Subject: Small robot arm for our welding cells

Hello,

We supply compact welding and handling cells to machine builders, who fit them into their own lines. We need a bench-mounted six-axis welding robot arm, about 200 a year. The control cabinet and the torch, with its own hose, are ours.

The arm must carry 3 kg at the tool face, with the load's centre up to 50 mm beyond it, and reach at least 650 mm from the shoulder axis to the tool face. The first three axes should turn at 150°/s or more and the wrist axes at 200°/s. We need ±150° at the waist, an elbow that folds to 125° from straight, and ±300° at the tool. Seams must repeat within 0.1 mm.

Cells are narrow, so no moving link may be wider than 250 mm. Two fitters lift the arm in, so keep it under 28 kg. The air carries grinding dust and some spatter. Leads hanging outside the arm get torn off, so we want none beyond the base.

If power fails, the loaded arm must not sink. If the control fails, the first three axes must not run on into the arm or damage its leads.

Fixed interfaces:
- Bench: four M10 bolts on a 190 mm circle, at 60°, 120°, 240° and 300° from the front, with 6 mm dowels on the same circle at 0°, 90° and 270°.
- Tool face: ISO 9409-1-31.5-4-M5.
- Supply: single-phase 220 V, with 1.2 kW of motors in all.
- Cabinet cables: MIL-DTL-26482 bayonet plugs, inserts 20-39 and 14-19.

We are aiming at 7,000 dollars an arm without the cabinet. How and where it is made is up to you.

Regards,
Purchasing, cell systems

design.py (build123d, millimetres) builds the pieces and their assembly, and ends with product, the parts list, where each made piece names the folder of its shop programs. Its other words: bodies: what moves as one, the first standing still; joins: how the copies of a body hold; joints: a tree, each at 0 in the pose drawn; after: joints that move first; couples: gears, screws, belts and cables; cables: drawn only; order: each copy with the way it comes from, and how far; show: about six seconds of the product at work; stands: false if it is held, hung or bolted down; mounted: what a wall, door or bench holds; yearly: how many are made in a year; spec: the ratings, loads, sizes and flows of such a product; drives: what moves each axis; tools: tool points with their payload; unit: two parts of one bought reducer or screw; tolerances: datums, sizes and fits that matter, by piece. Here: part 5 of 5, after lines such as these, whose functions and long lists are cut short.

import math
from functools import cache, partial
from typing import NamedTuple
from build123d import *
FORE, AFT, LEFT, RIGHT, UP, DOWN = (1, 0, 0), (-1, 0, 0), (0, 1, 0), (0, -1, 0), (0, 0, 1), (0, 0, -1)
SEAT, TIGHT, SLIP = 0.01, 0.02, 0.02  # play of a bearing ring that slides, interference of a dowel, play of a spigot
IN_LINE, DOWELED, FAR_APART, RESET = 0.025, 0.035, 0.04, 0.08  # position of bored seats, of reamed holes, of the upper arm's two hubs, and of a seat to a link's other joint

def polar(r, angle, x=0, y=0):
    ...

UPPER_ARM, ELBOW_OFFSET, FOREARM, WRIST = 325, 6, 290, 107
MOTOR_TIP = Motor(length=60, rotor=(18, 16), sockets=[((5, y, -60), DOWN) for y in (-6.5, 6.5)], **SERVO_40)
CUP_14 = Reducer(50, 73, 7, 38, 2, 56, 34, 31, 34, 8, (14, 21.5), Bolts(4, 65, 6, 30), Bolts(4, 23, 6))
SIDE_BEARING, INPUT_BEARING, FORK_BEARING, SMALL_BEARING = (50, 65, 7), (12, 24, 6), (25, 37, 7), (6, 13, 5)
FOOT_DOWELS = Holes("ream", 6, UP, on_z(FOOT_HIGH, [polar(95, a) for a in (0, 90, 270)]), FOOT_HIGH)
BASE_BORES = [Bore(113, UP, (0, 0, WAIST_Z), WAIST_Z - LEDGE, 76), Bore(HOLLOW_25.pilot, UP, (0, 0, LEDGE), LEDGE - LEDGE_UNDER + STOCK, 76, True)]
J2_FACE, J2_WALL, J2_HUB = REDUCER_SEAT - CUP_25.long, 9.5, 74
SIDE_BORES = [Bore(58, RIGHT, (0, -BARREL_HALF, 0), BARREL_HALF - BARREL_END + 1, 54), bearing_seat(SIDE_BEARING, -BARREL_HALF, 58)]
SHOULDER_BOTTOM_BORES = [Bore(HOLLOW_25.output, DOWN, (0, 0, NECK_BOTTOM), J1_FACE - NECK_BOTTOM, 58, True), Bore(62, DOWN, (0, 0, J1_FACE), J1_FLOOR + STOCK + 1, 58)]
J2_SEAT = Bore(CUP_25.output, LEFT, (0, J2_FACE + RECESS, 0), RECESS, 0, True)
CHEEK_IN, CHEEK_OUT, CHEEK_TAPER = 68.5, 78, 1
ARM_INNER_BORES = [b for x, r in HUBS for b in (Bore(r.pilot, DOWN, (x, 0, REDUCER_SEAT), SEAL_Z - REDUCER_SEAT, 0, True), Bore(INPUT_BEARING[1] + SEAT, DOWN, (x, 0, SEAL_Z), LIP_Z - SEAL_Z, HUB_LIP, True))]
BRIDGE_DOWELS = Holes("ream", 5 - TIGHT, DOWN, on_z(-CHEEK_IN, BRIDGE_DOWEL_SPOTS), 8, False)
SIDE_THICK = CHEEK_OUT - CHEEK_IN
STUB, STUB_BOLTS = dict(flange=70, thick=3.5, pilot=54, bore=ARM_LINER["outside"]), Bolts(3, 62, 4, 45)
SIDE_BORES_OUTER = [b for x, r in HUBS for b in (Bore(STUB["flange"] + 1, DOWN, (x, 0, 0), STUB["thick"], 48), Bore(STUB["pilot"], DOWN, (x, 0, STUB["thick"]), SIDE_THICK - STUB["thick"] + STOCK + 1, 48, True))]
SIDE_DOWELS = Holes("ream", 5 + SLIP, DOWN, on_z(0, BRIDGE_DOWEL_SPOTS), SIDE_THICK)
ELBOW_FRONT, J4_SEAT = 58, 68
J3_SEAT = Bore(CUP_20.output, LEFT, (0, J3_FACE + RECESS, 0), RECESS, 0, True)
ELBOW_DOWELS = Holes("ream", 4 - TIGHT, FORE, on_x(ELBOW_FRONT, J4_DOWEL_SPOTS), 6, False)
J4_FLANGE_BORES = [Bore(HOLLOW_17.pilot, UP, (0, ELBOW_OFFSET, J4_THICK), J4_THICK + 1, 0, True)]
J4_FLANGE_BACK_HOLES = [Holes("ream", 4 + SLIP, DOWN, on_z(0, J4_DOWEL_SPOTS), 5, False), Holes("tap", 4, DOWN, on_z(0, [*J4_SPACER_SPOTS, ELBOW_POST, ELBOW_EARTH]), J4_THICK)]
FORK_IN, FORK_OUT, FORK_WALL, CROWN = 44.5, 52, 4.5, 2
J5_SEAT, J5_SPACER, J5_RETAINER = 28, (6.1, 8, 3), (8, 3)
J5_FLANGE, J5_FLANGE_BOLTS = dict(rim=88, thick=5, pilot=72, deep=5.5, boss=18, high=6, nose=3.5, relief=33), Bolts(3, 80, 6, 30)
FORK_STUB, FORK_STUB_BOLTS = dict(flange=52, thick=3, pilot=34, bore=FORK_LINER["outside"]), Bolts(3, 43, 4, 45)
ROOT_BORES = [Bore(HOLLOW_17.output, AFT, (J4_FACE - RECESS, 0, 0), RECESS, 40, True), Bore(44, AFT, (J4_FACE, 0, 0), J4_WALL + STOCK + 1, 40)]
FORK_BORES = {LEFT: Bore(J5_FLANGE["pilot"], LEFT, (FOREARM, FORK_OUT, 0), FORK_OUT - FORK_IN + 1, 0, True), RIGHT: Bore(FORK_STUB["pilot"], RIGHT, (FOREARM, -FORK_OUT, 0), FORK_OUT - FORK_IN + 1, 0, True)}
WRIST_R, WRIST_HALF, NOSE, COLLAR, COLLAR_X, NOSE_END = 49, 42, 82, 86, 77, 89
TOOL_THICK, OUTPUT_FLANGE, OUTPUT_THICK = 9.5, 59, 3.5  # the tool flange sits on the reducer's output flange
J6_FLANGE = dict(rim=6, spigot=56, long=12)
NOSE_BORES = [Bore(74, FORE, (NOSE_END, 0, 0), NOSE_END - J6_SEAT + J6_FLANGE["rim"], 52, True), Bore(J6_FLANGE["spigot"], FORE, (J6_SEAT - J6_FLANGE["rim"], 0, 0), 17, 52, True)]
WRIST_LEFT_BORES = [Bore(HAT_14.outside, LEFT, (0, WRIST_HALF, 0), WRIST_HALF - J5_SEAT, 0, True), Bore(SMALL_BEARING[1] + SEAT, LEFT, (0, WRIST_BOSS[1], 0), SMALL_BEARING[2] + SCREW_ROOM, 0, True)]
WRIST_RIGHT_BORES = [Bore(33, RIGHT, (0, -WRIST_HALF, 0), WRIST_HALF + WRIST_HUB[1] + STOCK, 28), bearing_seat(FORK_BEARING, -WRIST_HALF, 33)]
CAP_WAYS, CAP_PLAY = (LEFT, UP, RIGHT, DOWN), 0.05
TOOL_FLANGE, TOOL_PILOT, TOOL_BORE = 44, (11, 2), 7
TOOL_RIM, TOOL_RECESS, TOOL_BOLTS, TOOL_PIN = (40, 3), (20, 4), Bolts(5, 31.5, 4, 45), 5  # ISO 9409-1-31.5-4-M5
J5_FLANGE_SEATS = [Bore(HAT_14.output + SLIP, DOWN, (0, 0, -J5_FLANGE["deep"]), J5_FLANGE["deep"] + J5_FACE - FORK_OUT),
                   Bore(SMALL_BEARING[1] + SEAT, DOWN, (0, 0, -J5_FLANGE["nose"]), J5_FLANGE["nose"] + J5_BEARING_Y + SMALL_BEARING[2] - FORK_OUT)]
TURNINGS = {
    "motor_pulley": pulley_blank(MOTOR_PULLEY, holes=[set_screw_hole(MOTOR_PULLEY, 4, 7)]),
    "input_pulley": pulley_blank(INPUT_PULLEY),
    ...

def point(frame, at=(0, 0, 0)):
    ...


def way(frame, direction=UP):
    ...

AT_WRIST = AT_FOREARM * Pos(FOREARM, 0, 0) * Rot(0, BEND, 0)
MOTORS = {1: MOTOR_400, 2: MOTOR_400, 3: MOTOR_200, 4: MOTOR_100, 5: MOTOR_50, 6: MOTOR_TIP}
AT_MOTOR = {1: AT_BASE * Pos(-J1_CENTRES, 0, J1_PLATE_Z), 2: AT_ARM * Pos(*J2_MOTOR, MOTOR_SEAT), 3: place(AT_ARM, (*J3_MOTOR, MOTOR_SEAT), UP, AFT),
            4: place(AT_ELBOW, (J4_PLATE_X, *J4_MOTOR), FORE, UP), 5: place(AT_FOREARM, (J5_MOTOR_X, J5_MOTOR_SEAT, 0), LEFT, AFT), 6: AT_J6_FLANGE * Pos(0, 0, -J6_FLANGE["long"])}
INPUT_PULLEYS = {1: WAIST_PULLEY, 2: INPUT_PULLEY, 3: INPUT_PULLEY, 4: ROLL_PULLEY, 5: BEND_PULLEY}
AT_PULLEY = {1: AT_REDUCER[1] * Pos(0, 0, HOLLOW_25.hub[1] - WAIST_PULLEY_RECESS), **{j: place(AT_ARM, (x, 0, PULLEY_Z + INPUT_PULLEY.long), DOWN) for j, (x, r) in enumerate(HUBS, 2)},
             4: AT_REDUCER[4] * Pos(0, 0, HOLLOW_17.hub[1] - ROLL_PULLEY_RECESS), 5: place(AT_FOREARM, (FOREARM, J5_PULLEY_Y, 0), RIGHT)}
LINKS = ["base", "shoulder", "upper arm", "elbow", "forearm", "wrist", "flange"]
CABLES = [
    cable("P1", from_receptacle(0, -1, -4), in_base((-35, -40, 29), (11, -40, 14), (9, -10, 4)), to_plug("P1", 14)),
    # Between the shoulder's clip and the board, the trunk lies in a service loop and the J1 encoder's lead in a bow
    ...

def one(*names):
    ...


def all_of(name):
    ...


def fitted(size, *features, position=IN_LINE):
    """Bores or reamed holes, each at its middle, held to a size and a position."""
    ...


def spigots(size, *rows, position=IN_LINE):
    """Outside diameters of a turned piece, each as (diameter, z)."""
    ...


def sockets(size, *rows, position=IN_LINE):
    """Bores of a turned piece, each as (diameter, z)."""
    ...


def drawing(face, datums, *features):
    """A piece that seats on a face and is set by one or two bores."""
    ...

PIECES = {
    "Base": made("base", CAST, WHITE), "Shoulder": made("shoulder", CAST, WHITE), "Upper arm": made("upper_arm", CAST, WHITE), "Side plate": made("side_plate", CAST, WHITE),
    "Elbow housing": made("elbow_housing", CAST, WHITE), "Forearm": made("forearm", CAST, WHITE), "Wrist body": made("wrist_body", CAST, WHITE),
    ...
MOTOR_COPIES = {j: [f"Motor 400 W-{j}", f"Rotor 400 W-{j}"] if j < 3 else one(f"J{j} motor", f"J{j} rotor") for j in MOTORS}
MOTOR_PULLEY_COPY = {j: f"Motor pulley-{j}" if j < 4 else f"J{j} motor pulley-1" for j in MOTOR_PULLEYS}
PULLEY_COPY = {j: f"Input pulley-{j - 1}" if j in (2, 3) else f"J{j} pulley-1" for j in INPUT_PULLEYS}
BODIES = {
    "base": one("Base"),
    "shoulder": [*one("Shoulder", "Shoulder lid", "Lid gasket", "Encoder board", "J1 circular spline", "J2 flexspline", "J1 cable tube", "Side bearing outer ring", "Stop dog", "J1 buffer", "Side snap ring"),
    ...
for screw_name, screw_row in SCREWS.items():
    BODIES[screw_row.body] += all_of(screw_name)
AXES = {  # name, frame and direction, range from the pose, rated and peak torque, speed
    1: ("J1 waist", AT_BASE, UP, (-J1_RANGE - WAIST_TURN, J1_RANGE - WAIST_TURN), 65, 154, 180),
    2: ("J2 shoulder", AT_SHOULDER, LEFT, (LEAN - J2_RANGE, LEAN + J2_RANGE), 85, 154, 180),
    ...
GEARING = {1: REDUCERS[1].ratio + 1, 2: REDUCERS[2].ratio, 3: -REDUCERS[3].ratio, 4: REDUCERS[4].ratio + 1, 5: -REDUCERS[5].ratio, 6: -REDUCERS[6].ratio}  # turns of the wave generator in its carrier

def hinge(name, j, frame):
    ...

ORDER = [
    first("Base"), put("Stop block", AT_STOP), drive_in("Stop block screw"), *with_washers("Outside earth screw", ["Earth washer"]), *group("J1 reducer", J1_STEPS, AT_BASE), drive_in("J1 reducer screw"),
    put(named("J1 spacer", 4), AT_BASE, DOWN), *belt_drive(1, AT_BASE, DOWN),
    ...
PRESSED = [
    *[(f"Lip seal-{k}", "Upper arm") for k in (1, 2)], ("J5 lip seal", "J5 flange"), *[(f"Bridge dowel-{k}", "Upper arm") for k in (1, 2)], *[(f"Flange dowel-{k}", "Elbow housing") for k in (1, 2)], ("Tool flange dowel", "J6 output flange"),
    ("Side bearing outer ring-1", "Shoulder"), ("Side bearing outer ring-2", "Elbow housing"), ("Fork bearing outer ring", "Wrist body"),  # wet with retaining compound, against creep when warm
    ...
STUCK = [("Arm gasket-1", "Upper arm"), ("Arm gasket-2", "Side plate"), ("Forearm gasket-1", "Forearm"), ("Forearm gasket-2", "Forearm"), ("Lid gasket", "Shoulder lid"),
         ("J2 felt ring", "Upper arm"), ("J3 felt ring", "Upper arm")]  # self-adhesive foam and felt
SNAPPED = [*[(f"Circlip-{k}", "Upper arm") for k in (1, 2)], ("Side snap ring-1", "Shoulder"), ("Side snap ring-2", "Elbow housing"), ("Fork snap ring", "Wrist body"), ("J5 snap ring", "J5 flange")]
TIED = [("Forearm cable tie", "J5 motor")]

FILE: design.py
# The two bearings of J2, J3 and J5 lie in line: their seats are bored to the dowels or to each other. Every reducer's h7 pilot sits in an H7 seat.
TOLERANCES = {
    "Base": drawing((*polar(95, 20), 0), fitted("H7", FOOT_DOWELS)[1:], fitted("H7", FOOT_DOWELS)[:1], fitted("H7", BASE_BORES[1], position=RESET)),
    "Shoulder": drawing((0, J2_FACE, 0), fitted("H7", J2_SEAT), fitted("JS6", SIDE_BORES[1]), fitted("H7", SHOULDER_BOTTOM_BORES[0], position=RESET)),
    "Upper arm": drawing((170, -40, -CHEEK_IN), fitted("H7", BRIDGE_DOWELS), fitted("H7", *ARM_INNER_BORES[::2], position=FAR_APART), fitted("JS6", *ARM_INNER_BORES[1::2], position=FAR_APART)),
    "Side plate": drawing((240, 20, SIDE_THICK), fitted("H7", SIDE_DOWELS), fitted("H7", *SIDE_BORES_OUTER[1::2], position=FAR_APART)),
    "Elbow housing": drawing((ELBOW_FRONT, 15, 55.5), fitted("H7", ELBOW_DOWELS), fitted("H7", J3_SEAT), fitted("JS6", SIDE_BORES[1])),
    "J4 flange": drawing((20, 50, 0), fitted("H7", J4_FLANGE_BACK_HOLES[0]), fitted("H7", *J4_FLANGE_BORES)),
    "Forearm": drawing((FOREARM, FORK_OUT, 46), fitted("H7", FORK_BORES[LEFT]), fitted("H7", FORK_BORES[RIGHT]), fitted("H7", ROOT_BORES[0], position=RESET)),
    "Wrist body": drawing((0, J5_SEAT, 20), fitted("H7", WRIST_LEFT_BORES[0]), fitted("JS6", WRIST_LEFT_BORES[1], WRIST_RIGHT_BORES[1]), fitted("H7", *NOSE_BORES, position=RESET)),
    **{f"{link} stub": drawing((sizes["flange"] / 2 - 3, 0, 0), spigots("h6", (sizes["pilot"] - SLIP, -2)), spigots("h6", (ring[0] - SEAT, TURNINGS[f"{link.lower()}_stub"].outside[0][1] + ring[2] / 2)))
       for link, sizes, ring in (("Arm", STUB, SIDE_BEARING), ("Fork", FORK_STUB, FORK_BEARING))},
    "J5 flange": drawing((J5_FLANGE_BOLTS.circle / 2, 0, 0), spigots("h6", (J5_FLANGE["pilot"] - SLIP, -2)), fitted("H7", J5_FLANGE_SEATS[0]), fitted("JS6", J5_FLANGE_SEATS[1])),
    "J6 motor flange": drawing((25, 0, 0), sockets("H7", (CUP_14.pilot + SLIP, -1)), sockets("H7", (MOTOR_TIP.spigot + SLIP, -9)), spigots("h6", (J6_FLANGE["spigot"] - SLIP, -9), position=FAR_APART)),
    "Wrist cap": drawing((COLLAR / 2 - 3, 0, 0), spigots("h7", (NOSE_BORES[0].d - CAP_PLAY, -2))),
    "J6 output flange": drawing((0, 5, OUTPUT_THICK), spigots("h6", (OUTPUT_FLANGE - SLIP, OUTPUT_THICK / 2)), spigots("h6", (TOOL_PILOT[0] - SLIP, -1)), fitted("H7", TURNINGS["output_flange"].holes[-1])),
    "Tool flange": drawing((0, 5, 0), sockets("H7", (OUTPUT_FLANGE, -1)), sockets("H7", (TOOL_RECESS[0], TOOL_THICK - 2), position=FAR_APART), spigots("h8", (TOOL_RIM[0], TOOL_THICK - 2), position=FAR_APART),
                           fitted("H7", *TURNINGS["tool_flange"].holes[1:3])),
}

product = {
    "name": "Six-axis welding robot arm",
    "yearly": 200,
    "pieces": PIECES,
    "bodies": BODIES,
    "joins": [[*one(*pair), kind] for kind, pairs in (("press", PRESSED), ("glue", STUCK), ("snap", SNAPPED), ("tie", TIED)) for pair in pairs],
    # Each axis has its whole range, but not in every pose of the others: the controller keeps the folded forearm from rolling, and the wrist off the base.
    "joints": [*[{"name": name, "type": "hinge", "on": LINKS[j - 1], "moves": LINKS[j], "at": point(frame), "axis": way(frame, axis), "range": list(span), **({"after": {"J3 elbow": -50}} if j == 4 else {})} for j, (name, frame, axis, span, *_) in AXES.items()],
               *[hinge(f"J{j} input", j, AT_PULLEY[j]) for j in INPUT_PULLEYS], *[hinge(f"J{j} rotor", j, AT_MOTOR[j]) for j in MOTORS]],
    "couples": [*[{"follows": f"J{j} input" if j < 6 else "J6 rotor", "drive": AXES[j][0], "ratio": GEARING[j], "between": one(f"J{j} wave generator", f"J{j} circular spline" if j in (1, 4) else f"J{j} flexspline"), "unit": True} for j in AXES],
                *[{"follows": f"J{j} rotor", "drive": f"J{j} input", "between": [MOTOR_PULLEY_COPY[j], PULLEY_COPY[j]], "belt": f"J{j} belt-1"} for j in INPUT_PULLEYS]],
    # Rated: the motor's torque through the reducer at 75 % at most, and within the reducer's rating. Peak: the drive's current limit, set to spare the reducer.
    "drives": [{"joint": name, "by": MOTOR_COPIES[j], "rated": rated, "peak": peak, "speed": speed, "brake": j < 6} for j, (name, *_, rated, peak, speed) in AXES.items()],
    "tools": [{"on": "Tool flange-1", "at": point(AT_WRIST, (WRIST, 0, 0)), "payload_kg": 3}],  # the load's centre may lie 50 beyond the flange
    # Rails, all from the cabinet:
    #   motor phases, 220 V, from six servo drives through the power receptacle: 2.6 A (limited to 5) to J1 and J2, 1.6 A to J3, 1.1 A to J4, 0.7 A to J5 and J6;
    #   brakes, 24 V 0.3 A each for J1 to J5, from the drives' brake outputs, in the same leads. With an earth core for each motor these take 34 of the receptacle's 37 small contacts;
    #   earth, 1.5 mm2, through its two large contacts to the base, and from lug to lug through every link to the wrist; the foot has an earth screw outside;
    #   encoders, 5 V 0.6 A and six RS-485 pairs, through the signal receptacle and the trunk to the encoder board, and on by one lead to each encoder. Their screens meet the frame at the board.
    #   Each encoder reads its motor's thermal protector, and reports it to the drive on its pair;
    #   backup, 3.6 V 0.2 mA, from the cell on the board, in the encoder leads.
    # The cabinet fuses each rail; its stop circuit cuts the drives and lets the brakes close.
    "cables": CABLES,
    "tolerances": TOLERANCES,
    "order": ORDER,
    "show": [{"move": {"J1 waist": 35, "J2 shoulder": 60, "J3 elbow": -45, "J5 bend": 45}, "seconds": 1.3},
             {"move": {"J1 waist": 35, "J2 shoulder": 95, "J3 elbow": -60, "J4 roll": 30, "J5 bend": 35, "J6 flange": 90}, "seconds": 0.9},
             {"move": {"J1 waist": -40, "J2 shoulder": 95, "J3 elbow": -60, "J4 roll": -30, "J5 bend": 35, "J6 flange": -280}, "seconds": 2, "steady": True},
             {"move": {"J1 waist": -40, "J2 shoulder": 45, "J3 elbow": -70, "J4 roll": 90, "J5 bend": -80, "J6 flange": 0}, "seconds": 1},
             {"move": {"J1 waist": 0, "J2 shoulder": 0, "J3 elbow": 0, "J4 roll": 0, "J5 bend": 0, "J6 flange": 0}, "seconds": 1.3}],
    "stands": False,
    "mounted": ["Base-1", *all_of("Foot bolt")],
    "spec": {"grams": 25000, "volts": 220, "watts": 1200, "mates": [["Base-1", "PCD 190"], ["Tool flange-1", "PCD 31.5"]]},
}
